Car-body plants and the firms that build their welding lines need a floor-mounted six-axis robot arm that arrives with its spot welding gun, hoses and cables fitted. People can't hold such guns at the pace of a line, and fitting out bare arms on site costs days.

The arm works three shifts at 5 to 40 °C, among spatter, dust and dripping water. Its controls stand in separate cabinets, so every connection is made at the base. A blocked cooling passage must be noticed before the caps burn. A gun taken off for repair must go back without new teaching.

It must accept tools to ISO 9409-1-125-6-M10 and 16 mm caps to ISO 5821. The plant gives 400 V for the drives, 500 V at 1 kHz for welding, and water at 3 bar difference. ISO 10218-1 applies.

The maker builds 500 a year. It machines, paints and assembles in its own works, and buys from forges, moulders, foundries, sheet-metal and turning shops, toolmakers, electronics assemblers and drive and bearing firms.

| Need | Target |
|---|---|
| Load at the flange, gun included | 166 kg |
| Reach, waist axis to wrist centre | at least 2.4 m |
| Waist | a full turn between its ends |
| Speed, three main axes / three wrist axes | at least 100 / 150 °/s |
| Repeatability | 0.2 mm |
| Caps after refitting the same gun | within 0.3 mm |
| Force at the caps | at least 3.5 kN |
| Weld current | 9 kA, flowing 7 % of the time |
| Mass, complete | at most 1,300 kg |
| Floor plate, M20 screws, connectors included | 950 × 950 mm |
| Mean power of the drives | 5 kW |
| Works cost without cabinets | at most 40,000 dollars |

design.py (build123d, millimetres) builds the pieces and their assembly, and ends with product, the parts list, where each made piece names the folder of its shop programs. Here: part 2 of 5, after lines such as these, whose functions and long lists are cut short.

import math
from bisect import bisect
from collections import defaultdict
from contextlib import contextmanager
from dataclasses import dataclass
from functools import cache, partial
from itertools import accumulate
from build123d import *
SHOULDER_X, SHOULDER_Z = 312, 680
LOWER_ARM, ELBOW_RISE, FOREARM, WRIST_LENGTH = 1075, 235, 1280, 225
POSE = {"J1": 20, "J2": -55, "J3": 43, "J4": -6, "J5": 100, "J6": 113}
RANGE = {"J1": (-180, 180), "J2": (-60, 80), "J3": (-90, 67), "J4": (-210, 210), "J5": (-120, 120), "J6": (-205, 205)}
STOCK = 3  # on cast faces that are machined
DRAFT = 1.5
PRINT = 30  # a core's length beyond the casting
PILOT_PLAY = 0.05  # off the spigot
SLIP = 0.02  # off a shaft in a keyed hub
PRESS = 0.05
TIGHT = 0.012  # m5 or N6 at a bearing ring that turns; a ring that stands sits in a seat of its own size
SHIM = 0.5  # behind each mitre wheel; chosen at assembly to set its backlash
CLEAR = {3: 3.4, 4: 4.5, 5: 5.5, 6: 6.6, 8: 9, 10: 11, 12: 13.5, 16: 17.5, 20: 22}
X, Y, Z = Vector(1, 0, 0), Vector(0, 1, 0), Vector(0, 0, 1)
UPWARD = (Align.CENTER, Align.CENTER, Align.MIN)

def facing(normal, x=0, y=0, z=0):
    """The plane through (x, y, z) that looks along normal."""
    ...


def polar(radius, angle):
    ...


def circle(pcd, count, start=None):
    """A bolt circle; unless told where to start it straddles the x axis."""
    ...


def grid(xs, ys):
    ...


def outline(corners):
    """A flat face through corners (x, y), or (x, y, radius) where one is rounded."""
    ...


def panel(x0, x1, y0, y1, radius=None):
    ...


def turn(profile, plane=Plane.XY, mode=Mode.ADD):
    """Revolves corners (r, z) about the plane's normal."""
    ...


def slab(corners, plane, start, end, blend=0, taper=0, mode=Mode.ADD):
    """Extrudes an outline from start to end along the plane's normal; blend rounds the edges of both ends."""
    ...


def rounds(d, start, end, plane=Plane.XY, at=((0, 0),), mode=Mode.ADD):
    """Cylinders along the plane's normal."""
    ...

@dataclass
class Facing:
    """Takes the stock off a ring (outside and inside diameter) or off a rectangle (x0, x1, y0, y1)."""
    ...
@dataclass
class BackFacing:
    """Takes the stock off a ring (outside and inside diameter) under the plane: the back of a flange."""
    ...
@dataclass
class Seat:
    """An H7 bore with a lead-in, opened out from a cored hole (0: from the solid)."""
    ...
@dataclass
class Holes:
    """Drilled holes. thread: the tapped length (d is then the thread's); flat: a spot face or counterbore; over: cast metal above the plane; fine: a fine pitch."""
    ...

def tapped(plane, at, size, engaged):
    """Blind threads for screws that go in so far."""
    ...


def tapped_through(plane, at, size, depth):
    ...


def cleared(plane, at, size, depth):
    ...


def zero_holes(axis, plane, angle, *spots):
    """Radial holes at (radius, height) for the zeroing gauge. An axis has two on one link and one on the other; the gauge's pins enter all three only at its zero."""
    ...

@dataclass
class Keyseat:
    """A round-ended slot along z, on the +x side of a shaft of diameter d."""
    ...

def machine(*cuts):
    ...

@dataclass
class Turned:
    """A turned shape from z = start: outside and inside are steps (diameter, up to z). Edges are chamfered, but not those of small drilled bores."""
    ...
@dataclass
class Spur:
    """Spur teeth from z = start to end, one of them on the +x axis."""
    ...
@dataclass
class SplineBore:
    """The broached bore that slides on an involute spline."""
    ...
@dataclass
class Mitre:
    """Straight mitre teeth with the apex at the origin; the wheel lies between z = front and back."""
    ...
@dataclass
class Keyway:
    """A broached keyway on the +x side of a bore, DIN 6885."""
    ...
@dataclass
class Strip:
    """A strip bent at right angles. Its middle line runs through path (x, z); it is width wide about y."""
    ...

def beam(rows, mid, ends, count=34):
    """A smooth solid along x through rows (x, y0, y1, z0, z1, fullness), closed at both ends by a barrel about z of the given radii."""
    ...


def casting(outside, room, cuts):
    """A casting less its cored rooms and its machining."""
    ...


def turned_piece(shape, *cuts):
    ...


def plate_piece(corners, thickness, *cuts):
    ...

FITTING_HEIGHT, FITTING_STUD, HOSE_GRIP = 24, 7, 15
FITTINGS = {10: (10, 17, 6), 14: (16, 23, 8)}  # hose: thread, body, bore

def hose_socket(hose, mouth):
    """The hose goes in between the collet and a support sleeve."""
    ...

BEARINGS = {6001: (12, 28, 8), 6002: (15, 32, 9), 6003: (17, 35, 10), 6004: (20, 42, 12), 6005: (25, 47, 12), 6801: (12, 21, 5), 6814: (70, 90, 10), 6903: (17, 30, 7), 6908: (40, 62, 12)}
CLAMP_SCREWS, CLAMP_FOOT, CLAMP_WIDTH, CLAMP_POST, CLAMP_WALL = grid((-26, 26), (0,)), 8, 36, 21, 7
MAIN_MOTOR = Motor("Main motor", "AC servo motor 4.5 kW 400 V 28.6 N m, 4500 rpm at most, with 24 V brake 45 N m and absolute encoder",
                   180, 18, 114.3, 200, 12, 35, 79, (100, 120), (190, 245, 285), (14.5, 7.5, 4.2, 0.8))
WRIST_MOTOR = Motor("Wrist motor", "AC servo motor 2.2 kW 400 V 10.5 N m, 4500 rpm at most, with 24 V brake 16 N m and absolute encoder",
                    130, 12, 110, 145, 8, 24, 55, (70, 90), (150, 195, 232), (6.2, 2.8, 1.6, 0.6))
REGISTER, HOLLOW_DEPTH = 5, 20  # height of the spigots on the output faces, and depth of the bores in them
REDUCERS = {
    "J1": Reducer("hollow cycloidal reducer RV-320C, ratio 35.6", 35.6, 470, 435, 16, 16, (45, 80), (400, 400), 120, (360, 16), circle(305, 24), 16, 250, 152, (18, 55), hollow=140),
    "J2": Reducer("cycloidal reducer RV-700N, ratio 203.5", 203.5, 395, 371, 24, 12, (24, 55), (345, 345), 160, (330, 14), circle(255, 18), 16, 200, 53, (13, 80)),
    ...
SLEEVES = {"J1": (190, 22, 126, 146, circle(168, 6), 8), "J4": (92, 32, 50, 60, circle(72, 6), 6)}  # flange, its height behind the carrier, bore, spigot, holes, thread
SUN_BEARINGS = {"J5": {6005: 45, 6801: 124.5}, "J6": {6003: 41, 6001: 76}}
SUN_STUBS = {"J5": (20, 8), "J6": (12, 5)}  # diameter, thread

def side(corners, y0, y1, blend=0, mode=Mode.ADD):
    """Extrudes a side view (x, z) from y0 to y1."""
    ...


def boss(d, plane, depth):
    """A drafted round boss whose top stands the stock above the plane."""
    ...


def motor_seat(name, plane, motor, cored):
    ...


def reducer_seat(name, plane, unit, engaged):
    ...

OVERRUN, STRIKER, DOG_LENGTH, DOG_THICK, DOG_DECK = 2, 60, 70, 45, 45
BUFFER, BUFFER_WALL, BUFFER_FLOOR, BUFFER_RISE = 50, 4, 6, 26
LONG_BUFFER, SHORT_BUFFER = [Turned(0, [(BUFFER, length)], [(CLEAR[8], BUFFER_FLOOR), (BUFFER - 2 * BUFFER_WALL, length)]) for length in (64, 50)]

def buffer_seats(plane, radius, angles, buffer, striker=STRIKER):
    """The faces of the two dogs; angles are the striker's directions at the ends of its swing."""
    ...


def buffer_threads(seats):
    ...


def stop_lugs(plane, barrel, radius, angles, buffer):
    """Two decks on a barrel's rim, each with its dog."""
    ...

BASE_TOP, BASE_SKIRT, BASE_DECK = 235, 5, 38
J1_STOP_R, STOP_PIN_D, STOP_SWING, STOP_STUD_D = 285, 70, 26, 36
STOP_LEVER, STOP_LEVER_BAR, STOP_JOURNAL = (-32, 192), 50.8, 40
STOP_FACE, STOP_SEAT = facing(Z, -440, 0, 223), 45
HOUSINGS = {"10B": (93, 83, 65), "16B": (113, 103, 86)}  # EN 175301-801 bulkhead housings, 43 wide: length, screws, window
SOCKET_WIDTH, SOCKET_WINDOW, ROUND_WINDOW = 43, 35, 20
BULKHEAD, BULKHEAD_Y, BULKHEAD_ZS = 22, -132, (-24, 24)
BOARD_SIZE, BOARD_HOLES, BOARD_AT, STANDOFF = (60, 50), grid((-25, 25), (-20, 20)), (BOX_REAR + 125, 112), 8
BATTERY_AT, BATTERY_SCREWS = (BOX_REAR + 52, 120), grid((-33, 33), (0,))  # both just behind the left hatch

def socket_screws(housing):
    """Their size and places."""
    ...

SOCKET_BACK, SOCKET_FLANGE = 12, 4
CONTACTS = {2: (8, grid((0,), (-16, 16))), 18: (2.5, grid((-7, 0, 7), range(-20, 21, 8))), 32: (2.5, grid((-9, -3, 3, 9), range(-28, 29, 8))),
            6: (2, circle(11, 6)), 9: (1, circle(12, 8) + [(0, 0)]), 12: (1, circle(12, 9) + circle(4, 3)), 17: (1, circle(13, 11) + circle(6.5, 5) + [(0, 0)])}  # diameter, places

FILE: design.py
def make_base_socket(housing, contacts):
    """A bulkhead housing with its pin insert. Earth contacts stand higher than the pins, and are bonded to the housing."""
    size, holes = socket_screws(housing)
    with BuildPart() as socket:
        if housing == "M23":
            slab(panel(-14, 14, -14, 14, 3), Plane.XY, 0, SOCKET_FLANGE)
            turn([(0, -SOCKET_BACK), (9.5, -SOCKET_BACK), (9.5, 10), (11.25, 10), (11.25, 24), (9, 24), (9, 14), (0, 14)])
            if contacts == 6:
                rounds(CONTACTS[6][0], 14, 23.5, at=CONTACTS[6][1][2:3])
        else:
            length, _, window = [size / 2 for size in HOUSINGS[housing]]
            slab(panel(-SOCKET_WIDTH / 2, SOCKET_WIDTH / 2, -length, length, 4), Plane.XY, 0, SOCKET_FLANGE)
            slab(panel(-21, 21, -window - 3, window + 3, 5), Plane.XY, SOCKET_FLANGE, 28)
            slab(panel(-17, 17, 1 - window, window - 1, 2), Plane.XY, -SOCKET_BACK, 0)
            slab(panel(-17, 17, 1 - window, window - 1, 2), Plane.XY, 14, 28, mode=Mode.SUBTRACT)
            with Locations((0, 3 - window, 14), (0, window - 3, 14)):
                Box(10, 1.5, 12, align=UPWARD)
        rounds(CONTACTS[contacts][0], 14, 22, at=CONTACTS[contacts][1])
        rounds(CLEAR[size], 0, SOCKET_FLANGE, at=holes, mode=Mode.SUBTRACT)
    return socket.part


BULKHEAD_HEXAGON = circle(31, 6)


def make_bulkhead():
    """Push-in at both ends."""
    with BuildPart() as union:
        slab(BULKHEAD_HEXAGON, Plane.XY, 0, 6)
        rounds(BULKHEAD, -FITTING_HEIGHT, FITTING_HEIGHT)
        rounds(FITTINGS[14][2], -FITTING_HEIGHT, FITTING_HEIGHT, mode=Mode.SUBTRACT)
        for side in (-1, 1):
            hose_socket(14, facing(side * Z, z=side * FITTING_HEIGHT))
    return union.part


def make_bulkhead_nut():
    with BuildPart() as nut:
        slab(BULKHEAD_HEXAGON, Plane.XY, 0, 6)
        rounds(BULKHEAD, 0, 6, mode=Mode.SUBTRACT)
    return nut.part


def make_battery_board():
    with BuildPart() as board:
        Box(*BOARD_SIZE, 1.6, align=UPWARD)
        rounds(3.2, 0, 1.6, at=BOARD_HOLES, mode=Mode.SUBTRACT)
    return board.part


def make_battery():
    with BuildPart() as battery:
        slab(panel(-38, 38, -16, 16, 3), Plane.XY, 0, 3)
        slab(panel(-27, 27, -16, 16, 3), Plane.XY, 3, 19)
        rounds(CLEAR[3], 0, 3, at=BATTERY_SCREWS, mode=Mode.SUBTRACT)
    return battery.part


# ================================================================ turret and J1 (all under the shoulder barrel
TURRET_FOOT = BASE_TOP + REDUCERS["J1"].flange[1]
TURRET_CEILING, TURRET_CROWN, TURRET_PAD = 416, 434, 456
J1_WHEEL_Z = BASE_TOP + REDUCERS["J1"].length + SLEEVES["J1"][1]
J1_WHEEL_TEETH, J1_PINION_TEETH = Spur(2.5, 104, 0, 25), Spur(2.5, 24, 52, MAIN_MOTOR.reach + 1)
J1_MOTOR_FACE = facing(Z, 0, -J1_WHEEL_TEETH.apart(J1_PINION_TEETH), TURRET_PAD)
BARREL_R, BARREL_END, J2_FACE_Y, J2_MOTOR_Y = 202, -171, 10, -135
J2_FACE, J2_MOTOR_FACE = facing(Y, SHOULDER_X, J2_FACE_Y, SHOULDER_Z), facing(-Y, SHOULDER_X, J2_MOTOR_Y, SHOULDER_Z)
TRUNNION_X, BALANCER_Y, TRUNNION_Z, EAR_SPAN, EAR_THICK = -130, 115, 645, 127, 26
EAR_FACES = [facing(Y * s, TRUNNION_X, BALANCER_Y + s * EAR_SPAN, TRUNNION_Z) for s in (1, -1)]
PIN_SEAT, PIN_JOURNAL, PIN_SCREWS = 36, 25, circle(52, 3, 90)
J2_STOP_R, J2_STOP_ANGLES = 245, (RANGE["J2"][0] - OVERRUN - 90, RANGE["J2"][1] + OVERRUN - 90)
J2_BUFFERS = buffer_seats(J2_FACE, J2_STOP_R, J2_STOP_ANGLES, LONG_BUFFER)
STOP_PIN_FACE, STOP_PIN_DEPTH = facing(-Z, J1_STOP_R, 0, TURRET_FOOT + 1), 75
TURRET_CLAMPS = {"dress pack": Plane((-32, 157, TURRET_PAD), x_dir=Y, z_dir=Z), "arm harness": Plane((38, 157, TURRET_PAD), x_dir=Y, z_dir=Z),
                 "shoulder harness": Plane((-135, BALANCER_Y - EAR_SPAN, 545), x_dir=(-1, 0, 1), z_dir=-Y)}
J1_GREASE_HOLES = [(140, 75), (-128, -100), (10, 92), (-150, -45)]  # their holes also hold the casting down on the mill
# Three M20 eyes, each good for 860 kg at 45 degrees, stand round the centre of mass of the folded robot
EYE_BOLT_FACES = [facing(Z, -140, 276, 475), facing(Z, -247, -142, 366), facing(Z, 545, -100, 700)]
TURRET_CUTS = {
    "J1 grease holes": Holes(facing(Z, z=TURRET_CROWN), J1_GREASE_HOLES, 8, 62, 12),
    "J2 grease holes": Holes(J2_MOTOR_FACE.offset(STOCK), circle(284, 6, 0), 8, 36, 12),
    "J1 face": Facing(facing(-Z, z=TURRET_FOOT), (500, 390)),
    **reducer_seat("J1", facing(-Z, z=TURRET_FOOT), REDUCERS["J1"], 25),
    "J1 motor face": Facing(facing(Z, z=TURRET_PAD), (-97, 92, -256, -66)),
    "clamp face": Facing(facing(Z, z=TURRET_PAD), (-58, 64, 114, 200)),
    "cable tube seat": Seat(facing(-Z, z=TURRET_CEILING), 122, TURRET_CROWN - TURRET_CEILING, 114, through=True),
    **motor_seat("J1 motor", J1_MOTOR_FACE, MAIN_MOTOR, 108),
    **{f"{name} threads": tapped(plane, CLAMP_SCREWS, 6, 12) for name, plane in TURRET_CLAMPS.items()},
    **{f"eye bolt thread {k + 1}": tapped(plane, [(0, 0)], 20, 30) for k, plane in enumerate(EYE_BOLT_FACES)},
    "stop pin seat": Seat(STOP_PIN_FACE, STOP_PIN_D, STOP_PIN_DEPTH, STOP_PIN_D - 2 * STOCK),
    "J2 face": Facing(J2_FACE, (2 * BARREL_R + 6, 335)),
    **reducer_seat("J2", J2_FACE, REDUCERS["J2"], 19),
    **buffer_threads(J2_BUFFERS),
    **zero_holes("J1", Plane.XY, 270, (242, 335)), **zero_holes("J2", J2_FACE, -15, (196, -160), (202, -25)),
    "J2 motor face": Facing(J2_MOTOR_FACE, (250, 100)),
    **motor_seat("J2 motor", J2_MOTOR_FACE, MAIN_MOTOR, 108),
    **{f"ear face {k + 1}": Facing(plane, (80, 0)) for k, plane in enumerate(EAR_FACES)},
    **{f"ear bore {k + 1}": Seat(plane, PIN_SEAT, EAR_THICK, PIN_SEAT - 2 * STOCK, through=True) for k, plane in enumerate(EAR_FACES)},
    **{f"ear threads {k + 1}": tapped(plane, PIN_SCREWS, 8, 15) for k, plane in enumerate(EAR_FACES)},
}


@cache
def turret_outside():
    with BuildPart() as turret:
        foot, crown, pad = TURRET_FOOT - STOCK, TURRET_CROWN, TURRET_PAD + STOCK
        turn([(0, foot), (244, foot), (241, 366, 20), (186, 422, 30), (80, crown), (0, crown)])
        slab([(-94, -252, 22), (104, -252, 22), (104, -70, 10), (-94, -70, 14)], Plane.XY, 350, pad)
        rounds(28, 400, TURRET_CROWN, at=J1_GREASE_HOLES)
        slab(panel(-54, 60, 118, 196, 12), Plane.XY, 390, pad)
        side(panel(-200, -80, 410, 475, 14), -8, 300, blend=6)
        slab(panel(-182, -98, 26, 204, 16), Plane.XY, 430, 480, mode=Mode.SUBTRACT)
        for plane, s in zip(EAR_FACES, (1, -1)):
            y0, y1 = sorted((plane.origin.Y - 2 * s, plane.origin.Y - EAR_THICK * s))
            side([(-194, 425, 8), (-86, 425, 8), (-84, TRUNNION_Z + 48, 42), (-176, TRUNNION_Z + 48, 42)], y0, y1, blend=5)
            rounds(74, -10, STOCK, plane)
            rounds(PIN_SEAT - 2 * STOCK, -EAR_THICK, STOCK, plane, mode=Mode.SUBTRACT)
        slab(panel(-38, 38, -15, 15, 10), TURRET_CLAMPS["shoulder harness"], -10, 0)
        turn([(0, BARREL_END - J2_FACE_Y), (BARREL_R - 8, BARREL_END - J2_FACE_Y, 14), (BARREL_R, -35), (BARREL_R, STOCK), (0, STOCK)], J2_FACE)
        # The flat on the barrel carries the casting while its foot is milled
        loft([facing(Z, SHOULDER_X, z=SHOULDER_Z + z) * outline(panel(-half, half, -150, -12, 20)) for z, half in ((160, 105), (BARREL_R + 0.5, 66))], ruled=True)
        side([(98, 338, 22), (236, 338, 40), (470, 580, 22), (312, 720, 22), (126, 690, 22)], -158, 4, blend=16)
        stop_lugs(J2_FACE, BARREL_R, J2_STOP_R, J2_STOP_ANGLES, LONG_BUFFER)
        slab([(-100, -88), (62, -60, 55), (62, 60, 55), (-100, 88)], STOP_PIN_FACE, -STOP_PIN_DEPTH - 14, 0)
        rounds(STOP_PIN_D - 2 * STOCK, -STOP_PIN_DEPTH - 2, 0, STOP_PIN_FACE, mode=Mode.SUBTRACT)
        for plane, angle in zip(EYE_BOLT_FACES[1:], (210, 0)):
            slab([(-60, -40), (24, -24, 20), (24, 24, 20), (-60, 40)], Plane(plane.location * Rot(0, 0, angle)), -50, 0)
    return turret.part


@cache
def turret_room():
    with BuildPart() as room:
        pilot = REDUCERS["J1"].spigots[1] / 2
        turn([(0, TURRET_FOOT - PRINT), (pilot - STOCK, TURRET_FOOT - PRINT), (pilot - STOCK, TURRET_FOOT + 13), (pilot + 1, TURRET_FOOT + 17), (pilot + 1, 372, 10),
              (160, TURRET_CEILING - 6, 15), (110, TURRET_CEILING), (57, TURRET_CEILING), (57, TURRET_CROWN + PRINT), (0, TURRET_CROWN + PRINT)])
        rounds(108, -100, PRINT, J1_MOTOR_FACE)
        pilot, motor = REDUCERS["J2"].spigots[1] / 2, J2_MOTOR_Y - J2_FACE_Y
        turn([(0, motor - 66), (176, motor - 66), (168, motor - STOCK, 12), (54, motor - STOCK), (54, motor + 31), (pilot + 4, motor + 31, 15), (pilot + 1, -17), (pilot - STOCK, -13),
              (pilot - STOCK, PRINT), (0, PRINT)], J2_FACE)
        side([(126, 452, 10), (200, 426, 20), (272, 410, 12), (330, 472, 8), (215, 496, 60), (132, 575, 8)], -158 - PRINT, -20)
    return room.part


def make_turret():
    return casting(turret_outside(), turret_room(), TURRET_CUTS)


J1_WHEEL = Turned(0, [(J1_WHEEL_TEETH.tip, 25)], [(SLEEVES["J1"][3], 25)], fits=(SLEEVES["J1"][3],))
J1_WHEEL_HOLES = cleared(facing(Z, z=J1_WHEEL.end), SLEEVES["J1"][4], 8, J1_WHEEL.end)


def pinion(motor, teeth, hub, fits=()):
    """hub: the steps behind the teeth. Past the motor's shaft the bore opens out for the end washer."""
    floor = motor.reach + 1
    bore = [(motor.shaft, floor)] + [(32, teeth.end)] * (teeth.end > floor)
    return Turned(motor.shoulder, [*hub, (teeth.tip, teeth.end)], bore, fits=(motor.shaft, *fits)), teeth, Keyway(motor.shaft, motor.shoulder, floor)


J1_PINION = pinion(MAIN_MOTOR, J1_PINION_TEETH, [(52, J1_PINION_TEETH.start)])
CABLE_TUBE = Turned(BASE_TOP - 8 - TURRET_CROWN, [(120, -24), (132, TURRET_CEILING - TURRET_CROWN), (122 + PRESS + 0.03, 2)], [(114, 108, -200), (108, -8), (108, 118, 2)],
                    fits=(122 + PRESS + 0.03,))


def make_j1_centre_gear():
    return turned_piece(J1_WHEEL, J1_WHEEL_TEETH, J1_WHEEL_HOLES)


def make_j1_pinion():
    return turned_piece(*J1_PINION)


def make_cable_tube():
    return turned_piece(CABLE_TUBE)


# While a buffer folds, the pin takes 144 kN: 300 MPa where it leaves the turret, and 260 on its seat. The lever takes 290 MPa, and the stud 50 kN and 290 MPa.
STOP_PIN = Turned(-STOP_PIN_DEPTH, [(STOP_PIN_D + PRESS, 2), (STOP_PIN_D - 1, 92)], fits=(STOP_PIN_D + PRESS,))
STOP_STUD = Turned(2 - STOP_SEAT, [(STOP_STUD_D + PRESS, 0), (STOP_JOURNAL - 0.3, 52), (50, 58)], fits=(STOP_STUD_D + PRESS,))
STOP_LEVER_EYE = Seat(facing(Z, z=STOP_LEVER_BAR), STOP_JOURNAL, STOP_LEVER_BAR, through=True)


def make_stop_pin():
    return turned_piece(STOP_PIN)


def make_stop_stud():
    return turned_piece(STOP_STUD)


def make_stop_lever():
    return plate_piece(panel(*STOP_LEVER, -STOP_LEVER_BAR / 2, STOP_LEVER_BAR / 2), STOP_LEVER_BAR, STOP_LEVER_EYE)


# ================================================================ lower arm (x from J2 to J3, y forward, z to the robot's left)
ARM_PARTING, ARM_WALL = 165, 12
ARM_ROWS = [(-196, -196, 196, 68, 202, 5), (130, -172, 172, 68, 200, 5), (300, -146, 146, 72, 210, 4.5), (450, -130, 130, 98, 228, 4), (600, -121, 121, 120, 240, 4),
            (750, -120, 120, 128, 244, 4), (900, -130, 130, 120, 244, 4.5), (LOWER_ARM + 148, -148, 148, 113, 242, 5)]
J2_ARM_Z, J3_FACE_Y = J2_FACE_Y + REDUCERS["J2"].flange[1], 60
J3_ARM_Z = J3_FACE_Y + REDUCERS["J3"].flange[1]
HUBS = {"J2": (0, J2_ARM_Z, 204, 314), "J3": (LOWER_ARM, J3_ARM_Z, 243, 232)}  # x, inner face, outer face, recess
HUB_FLOOR, HUB_RIM, COVER_THICK = 25, 20, 1.9
CRANK, CRANK_FACE = 245, 190  # the balancer's pin behind J2
J3_STOP_R = 190
ARM_WINDOWS = (410, 800)
ARM_PADS = ((250, 40, 210), (610, -24, 245))  # x, y, face
ARM_CLAMPS = {name: [facing(Z, x, y + shift, z) for x, y, z in ARM_PADS[:count]] for name, shift, count in (("dress pack", -34, 1), ("arm harness", 34, 2))}
STRIKERS = [facing(-Z, x, 0, face + 1) for x, face in ((J2_STOP_R, J2_FACE_Y), (LOWER_ARM - J3_STOP_R, J3_FACE_Y))]
CRANK_PLANE = facing(Z, 0, -CRANK, CRANK_FACE)


def cover_screws(axis):
    return circle(HUBS[axis][3] + HUB_RIM, 6)


def hub_cuts(axis):
    (x, inner, outer, recess), unit = HUBS[axis], REDUCERS[axis]
    return {
        f"{axis} face": Facing(facing(-Z, x, 0, inner), (unit.nose[0] + 14, unit.register - 10)),
        f"{axis} register": Seat(facing(-Z, x, 0, inner), unit.register, REGISTER + 2, unit.register - 2 * STOCK),
        f"{axis} cover face": Facing(facing(Z, x, 0, outer), (recess + 2 * HUB_RIM + 8, recess - 6)),
        f"{axis} spot faces": Holes(facing(Z, x, 0, inner + HUB_FLOOR + 2), unit.output, 27, 2, flat=True),
        f"{axis} screw holes": cleared(facing(-Z, x, 0, inner), unit.output, 16, HUB_FLOOR + 2),
        f"{axis} cover threads": tapped(facing(Z, x, 0, outer), cover_screws(axis), 6, 10),
    }


ARM_CUTS = {
    **{f"fixture holes {k + 1}": Holes(facing(Z, x, 0, z), grid((0,), (-22, 22)), 8, 40, through=True) for k, (x, z) in enumerate(zip(ARM_WINDOWS, (115, 150)))},
    **hub_cuts("J2"), **hub_cuts("J3"),
    "drain holes": Holes(facing(-Z, 188, 0, 68), grid((0,), (-45, 45)), 8, 50, through=True),  # at the foot of the hollow
    **zero_holes("J2", Plane.XY, 75, (196, 150)), **zero_holes("J3", facing(Z, LOWER_ARM), 255, (151, 175)),
    **{f"clamp face {k + 1}": Facing(facing(Z, *pad), (-46, 46, -56, 56)) for k, pad in enumerate(ARM_PADS)},
    **{f"{name} threads {k + 1}": tapped_through(plane, CLAMP_SCREWS, 6, 26) for name, planes in ARM_CLAMPS.items() for k, plane in enumerate(planes)},
    "crank face": Facing(CRANK_PLANE, (80, 0)),
    "crank bore": Seat(CRANK_PLANE, PIN_SEAT, 52, through=True),
    "crank threads": tapped(CRANK_PLANE, PIN_SCREWS, 8, 15),
}


@cache
def arm_outside():
    with BuildPart() as arm:
        add(beam(ARM_ROWS, ARM_PARTING, (196, 148), 44))
        for axis, (x, inner, outer, recess) in HUBS.items():
            boss(REDUCERS[axis].nose[0] + 6, facing(-Z, x, 0, inner), 36)
            boss(recess + 2 * HUB_RIM, facing(Z, x, 0, outer), 32)
        lug = [(-90, -150), (-40, -CRANK - 44, 36), (40, -CRANK - 44, 36), (90, -150)]
        slab(lug, Plane.XY, ARM_PARTING, CRANK_FACE - 2, taper=2 * DRAFT)
        slab([(x, -y, *r) for x, y, *r in lug][::-1], facing(-Z), -ARM_PARTING, 52 - CRANK_FACE, taper=2 * DRAFT)
        boss(72, CRANK_PLANE, 6)
        for plane, height in zip(STRIKERS, (71, 79)):
            lean = math.tan(math.radians(DRAFT))
            half = STRIKER / 2 - BUFFER * lean
            loft([plane.offset(-h) * outline(panel(-31 - h * lean, 31 + h * lean, -half - h * lean, half + h * lean, 4 + h * lean)) for h in (0, height)], ruled=True)
        for pad in ARM_PADS:
            slab(panel(-42, 42, -52, 52, 20), facing(Z, *pad), -20, STOCK, taper=4 * DRAFT)
    return arm.part


@cache
def arm_room():
    with BuildPart() as room:
        rows = [(178, -163, 163, 82, 202, 4.5), (300, -146, 146, 86, 210, 4.5), *ARM_ROWS[3:6], (LOWER_ARM - 135, -130, 130, 136, 244, 4)]
        add(beam([(x, y0 + ARM_WALL, y1 - ARM_WALL, z0 + ARM_WALL, z1 - ARM_WALL, n) for x, y0, y1, z0, z1, n in rows], ARM_PARTING, (40, 40), 30))
        for x in ARM_WINDOWS:
            slab(panel(x - 62, x + 62, -32, 32, 30), Plane.XY, ARM_PARTING, 275, taper=DRAFT)
        for axis, (x, inner, outer, recess) in HUBS.items():
            bore, floor = REDUCERS[axis].register / 2 - STOCK, inner + HUB_FLOOR + 2
            turn([(0, inner - PRINT), (bore - 2, inner - PRINT), (bore, inner - STOCK), (bore, floor), (recess / 2 - 3, floor, 8), (recess / 2, outer + STOCK),
                  (recess / 2 - 2, outer + PRINT), (0, outer + PRINT)], facing(Z, x))
    return room.part


def make_lower_arm():
    return casting(arm_outside(), arm_room(), ARM_CUTS)


def hub_cover(axis):
    d = HUBS[axis][3] + 2 * HUB_RIM
    with BuildPart() as cover:
        with BuildSketch():
            Circle(d / 2)
            with PolarLocations(d / 4, 2, 55):
                SlotOverall(d / 3, d / 5, rotation=90, mode=Mode.SUBTRACT)
            with Locations(*cover_screws(axis)):
                Circle(CLEAR[6] / 2, mode=Mode.SUBTRACT)
        extrude(amount=COVER_THICK)
    return cover.part


def make_shoulder_cover():
    return hub_cover("J2")


def make_elbow_cover():
    return hub_cover("J3")


# ================================================================ balancer (origin between the trunnions, z toward the lower arm
# A nitrogen cylinder pulls on the crank with 15 kN when the lower arm is upright, and with 20 kN on a lever of 222 at full stretch: 4400 N m
CYLINDER, CYLINDER_LENGTH, CYLINDER_BORE, CYLINDER_NOSE, CYLINDER_SCREWS = 108, 440, 56, 64, circle(86, 4)  # its stroke outlasts a folded buffer
ROD, ROD_END_REACH, BALANCER_HEAD_HALF = 38, 70, 28
# Rod end SA 30 ET-2RS, ISO 12240-4: 110 kN dynamic. Its load never reverses, so it is sealed, slides on PTFE fabric and takes no grease
ROD_END_BORE, ROD_END_WIDTH, ROD_END_BALL, ROD_END_HEAD, ROD_END_LENGTH = 30, 22, 40.7, (73, 19), 110
ROD_THREAD, ROD_PITCH, ROD_TAPPED = 30, 2, 44
BALANCER_SHORTEST = math.hypot(SHOULDER_X - TRUNNION_X, SHOULDER_Z - TRUNNION_Z) - CRANK
CRANK_PIN = Vector(SHOULDER_X - polar(CRANK, POSE["J2"])[0], BALANCER_Y, SHOULDER_Z + polar(CRANK, POSE["J2"])[1])
TRUNNION = Vector(TRUNNION_X, BALANCER_Y, TRUNNION_Z)
BALANCER_LENGTH = (CRANK_PIN - TRUNNION).length
ROD_LENGTH = round(BALANCER_SHORTEST) - ROD_END_REACH + CYLINDER_LENGTH
HEAD_FLAT, THRUST_WASHER, NEEDLE_CUP = 90, 3, (PIN_JOURNAL, 32, 24)  # HK 2524 2RS: 33 kN static, and each takes 10
BALANCER_HEAD = Turned(-BALANCER_HEAD_HALF, [(188, BALANCER_HEAD_HALF)], [(CYLINDER_NOSE, BALANCER_HEAD_HALF)], fits=(CYLINDER_NOSE,))
TRUNNION_FACES = [facing(X * s, HEAD_FLAT * s) for s in (1, -1)]
HEAD_CUTS = {
    **{f"spot face {k + 1}": Holes(plane.offset(4), [(0, 0)], 44, 4, flat=True) for k, plane in enumerate(TRUNNION_FACES)},
    **{f"bearing seat {k + 1}": Seat(plane, NEEDLE_CUP[1] - 2 * TIGHT, NEEDLE_CUP[2] + 3) for k, plane in enumerate(TRUNNION_FACES)},
    "screw holes": cleared(facing(Z, z=BALANCER_HEAD.end), CYLINDER_SCREWS, 8, 2 * BALANCER_HEAD_HALF),
}


def make_balancer_head():
    return turned_piece(BALANCER_HEAD, *HEAD_CUTS.values())


def make_gas_cylinder():
    """Its pull presses the face at z = 0 against the head."""
    with BuildPart() as cylinder:
        nose, front = (CYLINDER_NOSE - 2 * PILOT_PLAY) / 2, 2 * BALANCER_HEAD_HALF + 3
        turn([(0, -CYLINDER_LENGTH), (CYLINDER / 2, -CYLINDER_LENGTH, 8), (CYLINDER / 2, 0), (nose, 0), (nose, front, 1), (0, front)])
        rounds(CYLINDER_BORE + 0.1, 20 - CYLINDER_LENGTH, -20, mode=Mode.SUBTRACT)
        rounds(ROD + 0.1, -20, front, mode=Mode.SUBTRACT)
        rounds(8, -17, 0, at=CYLINDER_SCREWS, mode=Mode.SUBTRACT)
    return cylinder.part


def make_gas_rod():
    """The tapped end is z = 0."""
    with BuildPart() as rod:
        Turned(-ROD_LENGTH, [(CYLINDER_BORE, 59 - ROD_LENGTH), (ROD, 0)]).build()
        rounds(ROD_THREAD, -ROD_TAPPED, 0, mode=Mode.SUBTRACT)
    return rod.part


def make_rod_end():
    """Its bore lies along x, and its shank points to -z."""
    r, half = [size / 2 for size in ROD_END_HEAD]
    with BuildPart() as end:
        rounds(2 * r, -half, half, facing(X))
        turn([(0, -ROD_END_LENGTH), (ROD_THREAD / 2, -ROD_END_LENGTH), (ROD_THREAD / 2, -r - 8), (half - 0.5, -r), (half - 0.5, 6 - r), (0, 6 - r)])
        add(Solid.make_sphere(ROD_END_BALL / 2 + 0.03, facing(X)), mode=Mode.SUBTRACT)
    return end.part


def make_rod_end_ring():
    with BuildPart() as ring:
        Sphere(ROD_END_BALL / 2)
        r, half = ROD_END_BORE / 2, ROD_END_WIDTH / 2
        turn([(r + 0.6, -half), (ROD_END_BALL, -half), (ROD_END_BALL, half), (r + 0.6, half), (r, half - 0.6), (r, 0.6 - half)], mode=Mode.INTERSECT)
    return ring.part


def flanged_pin(shoulder, journal, length):
    return Turned(-shoulder - length, [(journal, -shoulder), (PIN_SEAT - 0.03, 0), (70, 10)], fits=(journal, PIN_SEAT - 0.03))


TRUNNION_PIN = flanged_pin(EAR_SPAN - HEAD_FLAT - THRUST_WASHER - 0.4, PIN_JOURNAL - 0.03, 28.4)
# The rod end's ring sits tight on the crank pin and is clamped to its shoulder, so that only the ball turns. 20 kN bend the journal with 85 MPa, 200 in the fillet.
CRANK_SHOULDER, CRANK_FILLET = CRANK_FACE - BALANCER_Y - ROD_END_WIDTH / 2, 0.5
CRANK_PIN_SHAPE = flanged_pin(CRANK_SHOULDER, ROD_END_BORE + TIGHT, ROD_END_WIDTH - 1)
PIN_HOLES = cleared(facing(Z, z=10), PIN_SCREWS, 8, 10)
CRANK_PIN_THREAD = tapped(facing(-Z, z=CRANK_PIN_SHAPE.start), [(0, 0)], 12, 26)
NEEDLES_Z = HEAD_FLAT - EAR_SPAN - NEEDLE_CUP[2] / 2
GREASE_WAYS = [Holes(PIN_HOLES.plane, [(0, 0)], 8, TRUNNION_PIN.end - NEEDLES_Z, 8), Holes(facing(X, PIN_JOURNAL / 2, 0, NEEDLES_Z + 2), [(0, 0)], 3, PIN_JOURNAL / 2)]


def make_trunnion_pin():
    return turned_piece(TRUNNION_PIN, PIN_HOLES, *GREASE_WAYS)


def make_crank_pin():
    with BuildPart() as pin:
        CRANK_PIN_SHAPE.build()
        shoulder = pin.edges().filter_by(GeomType.CIRCLE).filter_by_position(Axis.Z, -CRANK_SHOULDER - 0.1, -CRANK_SHOULDER + 0.1)
        fillet(shoulder.sort_by(SortBy.RADIUS)[0], CRANK_FILLET)
        machine(PIN_HOLES, CRANK_PIN_THREAD)
    return pin.part


# ================================================================ elbow housing (origin on J3) and the wrist's input gears (inside
HEAD_REAR, HEAD_FRONT, HEAD_R, HEAD_WALL, REAR_WALL = 80, 312, 128, 12, 22
HEAD_BLEND = (140, 285)  # from the motors' three-cornered section to the round one
HEAD_FLATS = ((0, 154), (30, 166), (90, 194), (150, 166), (180, 154), (250, 120), (290, 120))  # direction and distance of each side
J3_BARREL_R, J3_MOTOR_Y, RELIEF = 148, -55, 6
# The neck ties the head's floor and rear wall to the J3 barrel, and is blended into both all round
NECK = [(100, -20, 16), (150, -20, 16), (176, 92, 30), (268, 116, 16), (268, 170, 16), (200, 170, 16), (0, 128, 16)]
NECK_SIDES, NECK_BLEND, BARREL_BLEND, HEEL_RADIUS = (-44, 54), 12, 6, 24
J3_FACE, J3_MOTOR_FACE = facing(Y, y=J3_FACE_Y), facing(-Y, y=J3_MOTOR_Y)
J4_FACE, REAR_FACE = facing(X, HEAD_FRONT, 0, ELBOW_RISE), facing(-X, HEAD_REAR, 0, ELBOW_RISE)
J3_STOP_ANGLES = (90 - RANGE["J3"][1] - OVERRUN, 90 - RANGE["J3"][0] + OVERRUN)
J3_BUFFERS = buffer_seats(J3_FACE, J3_STOP_R, J3_STOP_ANGLES, SHORT_BUFFER)
J4_ZERO = 157.5  # the direction of the gauge holes
WHEELS = {"J4": Spur(2, 90, 102, 124), "J5": Spur(2, 48, 59, 77), "J6": Spur(2, 40, 37, 55)}  # z from the motors' face
PINION_TEETH = {axis: Spur(2, teeth, WHEELS[axis].start - 1, WHEELS[axis].end + 1) for axis, teeth in (("J4", 27), ("J5", 32), ("J6", 40))}
MOTOR_SPOTS = {axis: polar(WHEELS[axis].apart(PINION_TEETH[axis]), angle) for axis, angle in (("J4", 90), ("J5", -12), ("J6", 192))}
MOTOR_FACES = {axis: facing(-X, HEAD_REAR, y, ELBOW_RISE + z) for axis, (y, z) in MOTOR_SPOTS.items()}
BRACKET_FACE, BRACKET_SCREWS = facing(Y, 0, 160, 222), grid((118,), (-18, 18))
ELBOW_CLAMP = Plane((272, polar(148, 66)[0], ELBOW_RISE + polar(148, 66)[1]), x_dir=X, z_dir=(0, *polar(1, 66)))
REAR_BEARING_Z, REAR_FACE_FOOT, J4_GREASE_HOLES = 14, 161, [(72, -56), (-72, -56)]
# A web across the gear room carries the bearings of the J4 and J5 gears, in a cartridge, and that of the J4 pinion; grease passes its windows
WEB_REAR, WEB_FRONT, WEB_WINDOWS = 81, 97, [(-98, -30), (98, -30), (-84, 62), (84, 62)]
WEB_FACE, INPUT_SEAT, INPUT_FLANGE, INPUT_SCREWS = facing(X, HEAD_REAR + WEB_FRONT, 0, ELBOW_RISE), 104, 134, circle(120, 6)
ELBOW_CUTS = {
    "J3 grease holes": Holes(J3_MOTOR_FACE.offset(-RELIEF), [(0, 106), (0, -106), (-106, 0)], 8, 30, 12),
    "J4 grease holes": Holes(REAR_FACE.offset(-RELIEF), J4_GREASE_HOLES, 8, 22, 12),
    "J3 face": Facing(J3_FACE, (2 * J3_BARREL_R + 2, 230)),
    **reducer_seat("J3", J3_FACE, REDUCERS["J3"], 15),
    **buffer_threads(J3_BUFFERS),
    **zero_holes("J3", J3_FACE, 165, (136, -75), (146, -15)), **zero_holes("J4", J4_FACE, J4_ZERO, (HEAD_R, -14)),
    "bracket face": Facing(BRACKET_FACE, (86, 146, -38, 38)),
    "bracket threads": tapped(BRACKET_FACE, BRACKET_SCREWS, 8, 11),
    "J3 motor face": Facing(J3_MOTOR_FACE, (256, 100)),
    **motor_seat("J3 motor", J3_MOTOR_FACE, MAIN_MOTOR, 108),
    "J4 face": Facing(J4_FACE, (2 * HEAD_R + 6, 206)),
    **reducer_seat("J4", J4_FACE, REDUCERS["J4"], 13),
    "rear face": Facing(Plane((HEAD_REAR, 0, 0), x_dir=Z, z_dir=-X), (REAR_FACE_FOOT - 1, 433, -160, 160)),
    **{name: cut for axis, plane in MOTOR_FACES.items() for name, cut in motor_seat(f"{axis} motor", plane, WRIST_MOTOR, 90).items()},
    "rear bearing seat": Seat(REAR_FACE, BEARINGS[6004][1], REAR_BEARING_Z + BEARINGS[6004][2], 34),
    "pinion bearing seat": Seat(MOTOR_FACES["J4"].offset(-WEB_REAR), BEARINGS[6908][1], WEB_FRONT - WEB_REAR - 1, BEARINGS[6908][1] - 2 * STOCK, through=True),
    "web face": Facing(WEB_FACE, (INPUT_FLANGE + 6, INPUT_SEAT - 10)),
    "cartridge seat": Seat(WEB_FACE, INPUT_SEAT, WEB_FRONT - WEB_REAR, INPUT_SEAT - 2 * STOCK, through=True),
    "cartridge threads": tapped_through(WEB_FACE, INPUT_SCREWS, 6, WEB_FRONT - WEB_REAR),
    "clamp threads": tapped(ELBOW_CLAMP, CLAMP_SCREWS, 6, 12),
}

def head_section(x, inset):
    share = min(max((x - HEAD_BLEND[0]) / (HEAD_BLEND[1] - HEAD_BLEND[0]), 0), 1)
    share = share * share * (3 - 2 * share)
    points = []
    for angle in range(-85, 275, 10):
        cornered = sum((max(polar(1, angle - way)[0], 0) / far) ** 10 for way, far in HEAD_FLATS) ** -0.1
        y, z = polar(cornered + (HEAD_R - cornered) * share - inset, angle)
        points.append(Vector(x, y, ELBOW_RISE + z))
    return Wire([Edge.make_spline(points, periodic=True, parameters=list(range(len(points) + 1)))])


def head_body(start, end, inset=0):
    return Solid.make_loft([head_section(start + (end - start) * k / 9, inset) for k in range(10)])


@cache
def elbow_outside():
    with BuildPart() as elbow:
        add(head_body(HEAD_REAR - STOCK, HEAD_FRONT + STOCK))
        slab(panel(-160, 160, 100, REAR_FACE_FOOT), Plane.YZ, HEAD_REAR - 2 * STOCK, HEAD_REAR + 2, mode=Mode.SUBTRACT)
        heel = elbow.edges().filter_by_position(Axis.X, HEAD_REAR, HEAD_REAR + STOCK).filter_by_position(Axis.Z, 0, REAR_FACE_FOOT - 1)
        fillet(heel, HEEL_RADIUS)
        side(NECK, *NECK_SIDES, blend=NECK_BLEND)
        fillet(elbow.edges(Select.NEW), NECK_BLEND)
        rounds(24, -RELIEF, 2 * STOCK, REAR_FACE, J4_GREASE_HOLES, Mode.SUBTRACT)
        motor = J3_MOTOR_Y - J3_FACE_Y + RELIEF
        turn([(0, motor), (124, motor), (134, motor + 20, 30), (J3_BARREL_R - 4, -32, 20), (J3_BARREL_R, STOCK), (0, STOCK)], J3_FACE)
        fillet(elbow.edges(Select.NEW), BARREL_BLEND)
        slab(panel(-91, 91, -91, 91, 16), J3_MOTOR_FACE, -RELIEF, STOCK)
        stop_lugs(J3_FACE, J3_BARREL_R, J3_STOP_R, J3_STOP_ANGLES, SHORT_BUFFER)
        # The flat on the rear lug carries the casting while its J4 face is milled
        slab(panel(0, 120, 0, 150), Plane.YZ, -250, -J3_STOP_R - 30, mode=Mode.SUBTRACT)
        slab(panel(92, 140, -32, 32, 10), BRACKET_FACE, -16, STOCK)
        slab(panel(92, 162, -40, 40, 10), facing(-Y, 0, -158, 224), -24, 0)  # tooling pad
        slab(panel(-37, 37, -15, 15, 10), ELBOW_CLAMP, -27, 0)
    return elbow.part


@cache
def elbow_room():
    with BuildPart() as room:
        add(head_body(HEAD_REAR + REAR_WALL, HEAD_FRONT - 26, HEAD_WALL))
        rounds(4 * HEAD_R, WEB_REAR - WEB_FRONT, -1, WEB_FACE, mode=Mode.SUBTRACT)
        rounds(INPUT_FLANGE + 2, -1, STOCK, WEB_FACE, mode=Mode.SUBTRACT)
        for d, at in ((INPUT_SEAT - 2 * STOCK, [(0, 0)]), (BEARINGS[6908][1] - 2 * STOCK, [MOTOR_SPOTS["J4"]]), (44, WEB_WINDOWS)):
            rounds(d, -20, 10, WEB_FACE, at)
        pilot = REDUCERS["J4"].spigots[1] / 2
        turn([(0, -40), (pilot + 1, -40), (pilot + 1, -17), (pilot - STOCK, -13), (pilot - STOCK, PRINT), (0, PRINT)], J4_FACE)
        rounds(62, -31, 0, REAR_FACE, mode=Mode.SUBTRACT)
        rounds(34, -40, PRINT, REAR_FACE)
        for plane in MOTOR_FACES.values():
            rounds(90, -40, PRINT, plane)
        pilot, motor = REDUCERS["J3"].spigots[1] / 2, J3_MOTOR_Y - J3_FACE_Y
        turn([(0, motor - PRINT), (52, motor - PRINT), (54, motor - STOCK), (54, motor + 31), (pilot + 1, motor + 31, 10), (pilot + 1, -17), (pilot - STOCK, -13),
              (pilot - STOCK, STOCK), (pilot - STOCK - 2, PRINT), (0, PRINT)], J3_FACE)
    return room.part


def make_elbow_housing():
    return casting(elbow_outside(), elbow_room(), ELBOW_CUTS)


BRACKET_REACH = 135
BRACKET_CLAMPS = {"arm harness": 35, "dress pack": -45}
ELBOW_BRACKET = Strip([(136, Strip.thickness / 2), (84, Strip.thickness / 2), (84, BRACKET_REACH - Strip.thickness / 2), (-72, BRACKET_REACH - Strip.thickness / 2)], 76,
                      [(x, y, Strip.thickness / 2, CLEAR[8]) for x, y in BRACKET_SCREWS])
BRACKET_THREADS = tapped_through(facing(Z, z=BRACKET_REACH), [(x, y) for x in BRACKET_CLAMPS.values() for y, _ in CLAMP_SCREWS], 6, Strip.thickness)


def make_elbow_bracket():
    with BuildPart() as bracket:
        ELBOW_BRACKET.build()
        machine(BRACKET_THREADS)
    return bracket.part


# The J4 pinion runs in a floating bearing just behind its teeth: of 965 N at peak torque, 400 reach the middle of the motor's shaft
PINION_BEARING_Z = WEB_REAR + 2
PINIONS = {axis: pinion(WRIST_MOTOR, PINION_TEETH[axis], [(40, PINION_TEETH[axis].start)]) for axis in ("J5", "J6")}
PINIONS["J4"] = pinion(WRIST_MOTOR, PINION_TEETH["J4"], [(38.5, WEB_REAR), (40 + TIGHT, PINION_BEARING_Z + BEARINGS[6908][2]), (46, PINION_TEETH["J4"].start)], (40 + TIGHT,))
# The drive tubes are wide and thin, so that they need no bearing on the way: the inner one turns at 3500 rpm and whirls above 5500
TUBES = {"J5": (41.275, 1.6), "J6": (28.575, 1.6)}  # outside, wall
TUBE_START = {"J5": 155, "J6": 197}
SPLINE_MODULE, SPLINE_TEETH, STUB_LENGTH, STUB_NECK = 0.8, {"J5": 45, "J6": 17}, 40, 14
STUB = {axis: round(SPLINE_MODULE * (teeth + 2), 1) for axis, teeth in SPLINE_TEETH.items()}


def spline(axis, shoulder):
    return Spur(SPLINE_MODULE, SPLINE_TEETH[axis], shoulder + STUB_NECK, shoulder + STUB_LENGTH)


def spline_neck(axis, shoulder):
    return STUB[axis] - 5 * SPLINE_MODULE, shoulder, shoulder + STUB_NECK


REAR_SPLINES = {axis: spline(axis, z) for axis, z in TUBE_START.items()}
# Each gear has two supports, and one of them floats. J5: two ball bearings in the cartridge. J4: the reducer's race, and a ball bearing that slides on the cartridge's nose.
# J6: a ball bearing in the rear wall, and a needle bearing in the J5 gear.
J5_SPAN = 43  # between the bearings of the J5 gear, and of the J5 bevel shaft
INPUT_BEARINGS, J4_BEARING_Z, GEAR_NEEDLES = (88, 88 + J5_SPAN), 114, (25, 32, 16)
INPUT_NUT_Z = INPUT_BEARINGS[1] + BEARINGS[6908][2]
J4_SEAL_Z, J6_SEAL_Z = J4_BEARING_Z + BEARINGS[6814][2] + 1, WHEELS["J5"].start + GEAR_NEEDLES[2] + 2
INPUT_CARTRIDGE = Turned(INPUT_BEARINGS[0] - 8, [(INPUT_SEAT - 0.03, WEB_FRONT), (INPUT_FLANGE, WEB_FRONT + 8), (74, J4_BEARING_Z - 1), (70, INPUT_NUT_Z + 1)],
                         [(62, INPUT_BEARINGS[0] + 12), (54, INPUT_BEARINGS[1]), (62, INPUT_NUT_Z + 1)], fits=(62, 70, INPUT_SEAT - 0.03))
INPUT_CARTRIDGE_HOLES = cleared(facing(Z, z=WEB_FRONT + 8), INPUT_SCREWS, 6, 8)
J4_WHEEL_FLOOR, J4_WHEEL_END = 160, 172
J4_WHEEL = Turned(WHEELS["J4"].start, [(WHEELS["J4"].tip, WHEELS["J4"].end), (102, J4_WHEEL_END)],
                  [(INPUT_FLANGE + 10, J4_BEARING_Z), (90 - TIGHT, J4_SEAL_Z - 1), (85, J4_SEAL_Z + 8), (83, J4_WHEEL_FLOOR), (54, J4_WHEEL_END - 5), (SLEEVES["J4"][3], J4_WHEEL_END)],
                  fits=(90 - TIGHT, 85, SLEEVES["J4"][3]))
J4_WHEEL_HOLES = cleared(facing(Z, z=J4_WHEEL_END), SLEEVES["J4"][4], 6, J4_WHEEL_END - J4_WHEEL_FLOOR)
J5_WHEEL = Turned(WHEELS["J5"].start, [(WHEELS["J5"].tip, WHEELS["J5"].end), (45, INPUT_BEARINGS[0]), (40 + TIGHT, INPUT_NUT_Z), (40, TUBE_START["J5"]), (STUB["J5"], REAR_SPLINES["J5"].end)],
                  [(32 - 2 * TIGHT, J6_SEAL_Z + 7), (24, REAR_SPLINES["J5"].end)], fits=(45, 40 + TIGHT, 32 - 2 * TIGHT),
                  thread=(40, 1.5, INPUT_NUT_Z + 2, TUBE_START["J5"]), neck=spline_neck("J5", TUBE_START["J5"]))
J6_LAND_END = J6_SEAL_Z + 10
J6_WHEEL = Turned(REAR_BEARING_Z + 0.5, [(20 + TIGHT, 26), (26, WHEELS["J6"].start), (WHEELS["J6"].tip, WHEELS["J6"].end), (25 - SLIP, J6_SEAL_Z - 1), (22, J6_LAND_END), (22, 21, J6_LAND_END + 2),
                                         (21, TUBE_START["J6"]), (STUB["J6"], REAR_SPLINES["J6"].end)], fits=(20 + TIGHT, 25 - SLIP, 22), neck=spline_neck("J6", TUBE_START["J6"]))
J6_WHEEL_THREAD = tapped(facing(-Z, z=J6_WHEEL.start), [(0, 0)], 6, 14)
BEARING_CAP = Turned(0.1, [(BEARINGS[6004][1] + PRESS, REAR_BEARING_Z)], fits=(BEARINGS[6004][1] + PRESS,))
CAP_RECESS = Holes(facing(Z, z=REAR_BEARING_Z), [(0, 0)], 32, 10, flat=True)


def make_j4_pinion():
    return turned_piece(*PINIONS["J4"])


def make_j5_pinion():
    return turned_piece(*PINIONS["J5"])


def make_j6_pinion():
    return turned_piece(*PINIONS["J6"])


def make_j4_input_gear():
    return turned_piece(J4_WHEEL, WHEELS["J4"], J4_WHEEL_HOLES)


def make_j5_input_gear():
    return turned_piece(J5_WHEEL, WHEELS["J5"], REAR_SPLINES["J5"])


def make_j6_input_gear():
    return turned_piece(J6_WHEEL, WHEELS["J6"], REAR_SPLINES["J6"], J6_WHEEL_THREAD)


def make_input_cartridge():
    return turned_piece(INPUT_CARTRIDGE, INPUT_CARTRIDGE_HOLES)


def make_bearing_cap():
    return turned_piece(BEARING_CAP, CAP_RECESS)


# ================================================================ forearm (z from the J4 reducer to the wrist)
J4_OUTPUT_X, WRIST_REAR = HEAD_FRONT + REDUCERS["J4"].flange[1], 162
FOREARM_LENGTH, FOREARM_FLANGE, FOREARM_WALL = FOREARM - WRIST_REAR - J4_OUTPUT_X, 45, 9
# Ten M10 of class 12.9 go into the wrist from behind, where a driver lies free along the forearm. At 38 kN each they hold 4300 N m by friction, against J4's peak of 2400.
# The bevel cartridge centres the wrist, and a dowel in line with the cable clamp clocks it
WRIST_FLANGE, WRIST_PCD, WRIST_SCREW_ANGLES, CARTRIDGE_FLANGE = 172, 152, range(45, 316, 30), 100
FOREARM_NECK, FRONT_FLANGE, WRIST_DOWEL = 128, 20, (10, 24)
WRIST_SCREWS = [polar(WRIST_PCD / 2, angle) for angle in WRIST_SCREW_ANGLES]
FOREARM_CLOCK, CLAMP_SKEW = 45, 35  # the skewed clamp throws the wrist's cable loop clear of the crook
FOREARM_CLAMP = Plane((78, 0, 640), x_dir=(0, *polar(1, 90 + CLAMP_SKEW)), z_dir=X)
FOREARM_FRONT, JACKING_HOLES = facing(Z, z=FOREARM_LENGTH), circle(192, 4, 0)
FOREARM_CUTS = {
    "rear face": Facing(facing(-Z), (222, 130)),
    "J4 register": Seat(facing(-Z), REDUCERS["J4"].register, REGISTER + 2, REDUCERS["J4"].register - 2 * STOCK),
    "J4 screw holes": cleared(facing(-Z), REDUCERS["J4"].output, 10, FOREARM_FLANGE),
    "jacking threads": Holes(facing(-Z), JACKING_HOLES, 8, FOREARM_FLANGE + 2, 25, over=STOCK),
    "jacking recesses": Holes(facing(-Z), JACKING_HOLES, 14, 5, over=STOCK),
    "front face": Facing(FOREARM_FRONT, (WRIST_FLANGE + 6, 90)),
    "wrist register": Seat(FOREARM_FRONT, CARTRIDGE_FLANGE, 18, CARTRIDGE_FLANGE - 2 * STOCK),
    "back of the flange": BackFacing(FOREARM_FRONT.offset(-FRONT_FLANGE), (WRIST_FLANGE + 2, FOREARM_NECK + 6.5)),
    "wrist screw holes": cleared(FOREARM_FRONT, WRIST_SCREWS, 10, FRONT_FLANGE),
    "dowel hole": Holes(FOREARM_FRONT, [(WRIST_PCD / 2, 0)], WRIST_DOWEL[0], FRONT_FLANGE, through=True, reamed=True),
    "clamp threads": tapped_through(FOREARM_CLAMP, CLAMP_SCREWS, 6, 24),
    **zero_holes("J4", Plane.XY, J4_ZERO - FOREARM_CLOCK, (108, 8), (108, 36)),
}


@cache
def forearm_outside():
    with BuildPart() as forearm:
        back = FOREARM_LENGTH - FRONT_FLANGE - STOCK
        turn([(0, -STOCK), (108, -STOCK), (108, FOREARM_FLANGE, 3), (82, FOREARM_FLANGE, 5), (82, 260), (FOREARM_NECK / 2, back, 3), (WRIST_FLANGE / 2, back),
              (WRIST_FLANGE / 2, FOREARM_LENGTH + STOCK), (0, FOREARM_LENGTH + STOCK)])
        slab(panel(-40, 40, -18, 18, 10), FOREARM_CLAMP, -26, 0, taper=4 * DRAFT)
    return forearm.part


@cache
def forearm_room():
    with BuildPart() as room:
        rear, front = REDUCERS["J4"].register / 2 - STOCK, CARTRIDGE_FLANGE / 2 - STOCK
        turn([(0, -PRINT), (rear, -PRINT), (rear, 12, 6), (82 - FOREARM_WALL, 24, 10), (82 - FOREARM_WALL, 260), (FOREARM_NECK / 2 - FOREARM_WALL, 712, 20), (front, 734, 10),
              (front, FOREARM_LENGTH + PRINT), (0, FOREARM_LENGTH + PRINT)])
    return room.part


def make_forearm():
    return casting(forearm_outside(), forearm_room(), FOREARM_CUTS)


# ================================================================ wrist (origin at the wrist centre
J5_MITRE, J6_MITRE = Mitre(3, 21, 24, 35), Mitre(2.5, 16, 15, 23)
TUBE_END = {"J5": 114, "J6": 162}  # behind the wrist centre
J5_BEARINGS, J6_BEARINGS = (45, 45 + J5_SPAN), (32, TUBE_END["J5"] + STUB_LENGTH - 7)
FRONT_SPLINES = {axis: spline(axis, z) for axis, z in TUBE_END.items()}
J5_BEVEL_SHAFT = Turned(J5_MITRE.front, [*J5_MITRE.blank, (45, J5_BEARINGS[0] - SHIM), (40 + TIGHT, 100), (40, TUBE_END["J5"]), (STUB["J5"], FRONT_SPLINES["J5"].end)],
                        [(30 - TIGHT, J6_BEARINGS[0] + 7), (24, J6_BEARINGS[1]), (30 - TIGHT, J6_BEARINGS[1] + 7)],
                        fits=(45, 40 + TIGHT, 30 - TIGHT), thread=(40, 1.5, 102, TUBE_END["J5"]), neck=spline_neck("J5", TUBE_END["J5"]))
J6_BEVEL_SHAFT = Turned(J6_MITRE.front, [*J6_MITRE.blank, (20, J6_BEARINGS[0] - SHIM), (17 + TIGHT, 153), (17, TUBE_END["J6"]), (STUB["J6"], FRONT_SPLINES["J6"].end)],
                        fits=(20, 17 + TIGHT), thread=(17, 1, 155, TUBE_END["J6"]), neck=spline_neck("J6", TUBE_END["J6"]))
TUBE_PLAY, TUBE_SOCKET = 0.4, 14
TUBE_LENGTH = {axis: FOREARM - TUBE_END[axis] - HEAD_REAR - TUBE_START[axis] - 2 * (TUBE_PLAY + STUB_LENGTH) for axis in TUBES}
SPLINE_SLEEVES = {axis: (Turned(0, [(outside, STUB_LENGTH + TUBE_SOCKET)], [(bore, STUB_LENGTH), (round(TUBES[axis][0] + 0.1, 1), STUB_LENGTH + TUBE_SOCKET)]),
                         SplineBore(FRONT_SPLINES[axis], 0, STUB_LENGTH)) for axis, outside, bore in (("J5", 46, 34.6), ("J6", 32, 13))}
J5_BEVEL_WHEEL, J6_BEVEL_WHEEL = [(Turned(teeth.front, [*teeth.blank, (hub, end)], [(bore, end)], fits=(bore,)), teeth, Keyway(bore, teeth.front, end)) for teeth, hub, bore, end in (
    (J5_MITRE, 31, SUN_STUBS["J5"][0], SUN_BEARINGS["J5"][6005] - SHIM), (J6_MITRE, 22, SUN_STUBS["J6"][0], SUN_BEARINGS["J6"][6003] - SHIM))]
CARTRIDGE_SEAT, CARTRIDGE_SCREWS = 72, circle(86, 4)
BEVEL_CARTRIDGE = Turned(J5_BEARINGS[0] - 8, [(70, WRIST_REAR - 44), (CARTRIDGE_SEAT - 0.03, WRIST_REAR), (CARTRIDGE_FLANGE - PILOT_PLAY, WRIST_REAR + 10)],
                         [(62, J5_BEARINGS[0] + 12), (54, J5_BEARINGS[1]), (62, J5_BEARINGS[1] + 13), (64, WRIST_REAR + 10)],
                         fits=(62, CARTRIDGE_SEAT - 0.03, CARTRIDGE_FLANGE - PILOT_PLAY))
CARTRIDGE_HOLES = cleared(facing(Z, z=BEVEL_CARTRIDGE.end), CARTRIDGE_SCREWS, 6, 10)
J5_OUTPUT_Y, NOSE_FACE, LEG_GAP, GEAR_FACE, TRANSFER_X = -48, 44, 51, 82, 96
SIDE_SEAT, SIDE_SCREWS, SIDE_BEARINGS = 46, circle(56, 4), (30, 62)
GEAR_WASHER, GEAR_HUB_Z = 3, 74
SIDE_FLANGES = {"Trunnion cartridge": NOSE_FACE, "Transfer cartridge": 59}
TRANSFER_TEETH, IDLER_TEETH = Spur(2, 34, GEAR_FACE + 3, GEAR_FACE + 15), Spur(2, 22, GEAR_FACE + 3, GEAR_FACE + 15)
IDLER_AT = (TRANSFER_X / 2, math.sqrt(TRANSFER_TEETH.apart(IDLER_TEETH) ** 2 - (TRANSFER_X / 2) ** 2))
CROSS_SHAFT = Turned(J6_MITRE.front, [*J6_MITRE.blank, (20, SIDE_BEARINGS[0] - SHIM), (15 + TIGHT, TRANSFER_TEETH.end - 0.5)], fits=(15 + TIGHT,))
CROSS_KEYSEAT, CROSS_THREAD = Keyseat(15, GEAR_HUB_Z + 1, 20), tapped(facing(Z, z=CROSS_SHAFT.end), [(0, 0)], 6, 14)
TRANSFER_GEAR = (Turned(GEAR_HUB_Z, [(28, TRANSFER_TEETH.start), (TRANSFER_TEETH.tip, TRANSFER_TEETH.end)], [(15, TRANSFER_TEETH.end)], fits=(15,)), TRANSFER_TEETH,
                 Keyway(15, GEAR_HUB_Z, TRANSFER_TEETH.end))
# Sleeves between the inner rings take the pull of nuts and end screws past the balls
SPACERS = {name: Turned(front + BEARINGS[number][2], [(outside, rear)], [(bore, rear)]) for name, number, (front, rear), bore, outside in (
    ("Cross shaft spacer", 6002, SIDE_BEARINGS, 15.5, 20), ("J5 shaft spacer", 6908, J5_BEARINGS, 40.2, 46), ("J6 shaft spacer", 6903, J6_BEARINGS, 17.5, 21))}
IDLER_BEARING_Z = IDLER_TEETH.start + 2
IDLER_GEAR = Turned(IDLER_TEETH.start, [(IDLER_TEETH.tip, IDLER_TEETH.end)], [(23, IDLER_BEARING_Z), (28 - TIGHT, IDLER_TEETH.end)], fits=(28 - TIGHT,)), IDLER_TEETH
IDLER_STUD = Turned(GEAR_FACE - 5, [(12 - SLIP, GEAR_FACE), (16.5, IDLER_BEARING_Z), (12, IDLER_BEARING_Z + 7.5)], [(CLEAR[5], IDLER_BEARING_Z + 7.5)], fits=(12, 12 - SLIP))


def side_cartridge(name):
    flange = SIDE_FLANGES[name]
    return (Turned(SIDE_BEARINGS[0], [(SIDE_SEAT - 0.03, flange), (70, GEAR_FACE)], [(32, SIDE_BEARINGS[0] + 9), (25, SIDE_BEARINGS[1]), (32, GEAR_FACE)], fits=(32, 70, SIDE_SEAT - 0.03)),
            Holes(facing(Z, z=GEAR_FACE), SIDE_SCREWS, 9.5, 8, flat=True), cleared(facing(Z, z=GEAR_FACE - 8), SIDE_SCREWS, 5, GEAR_FACE - 8 - flange))
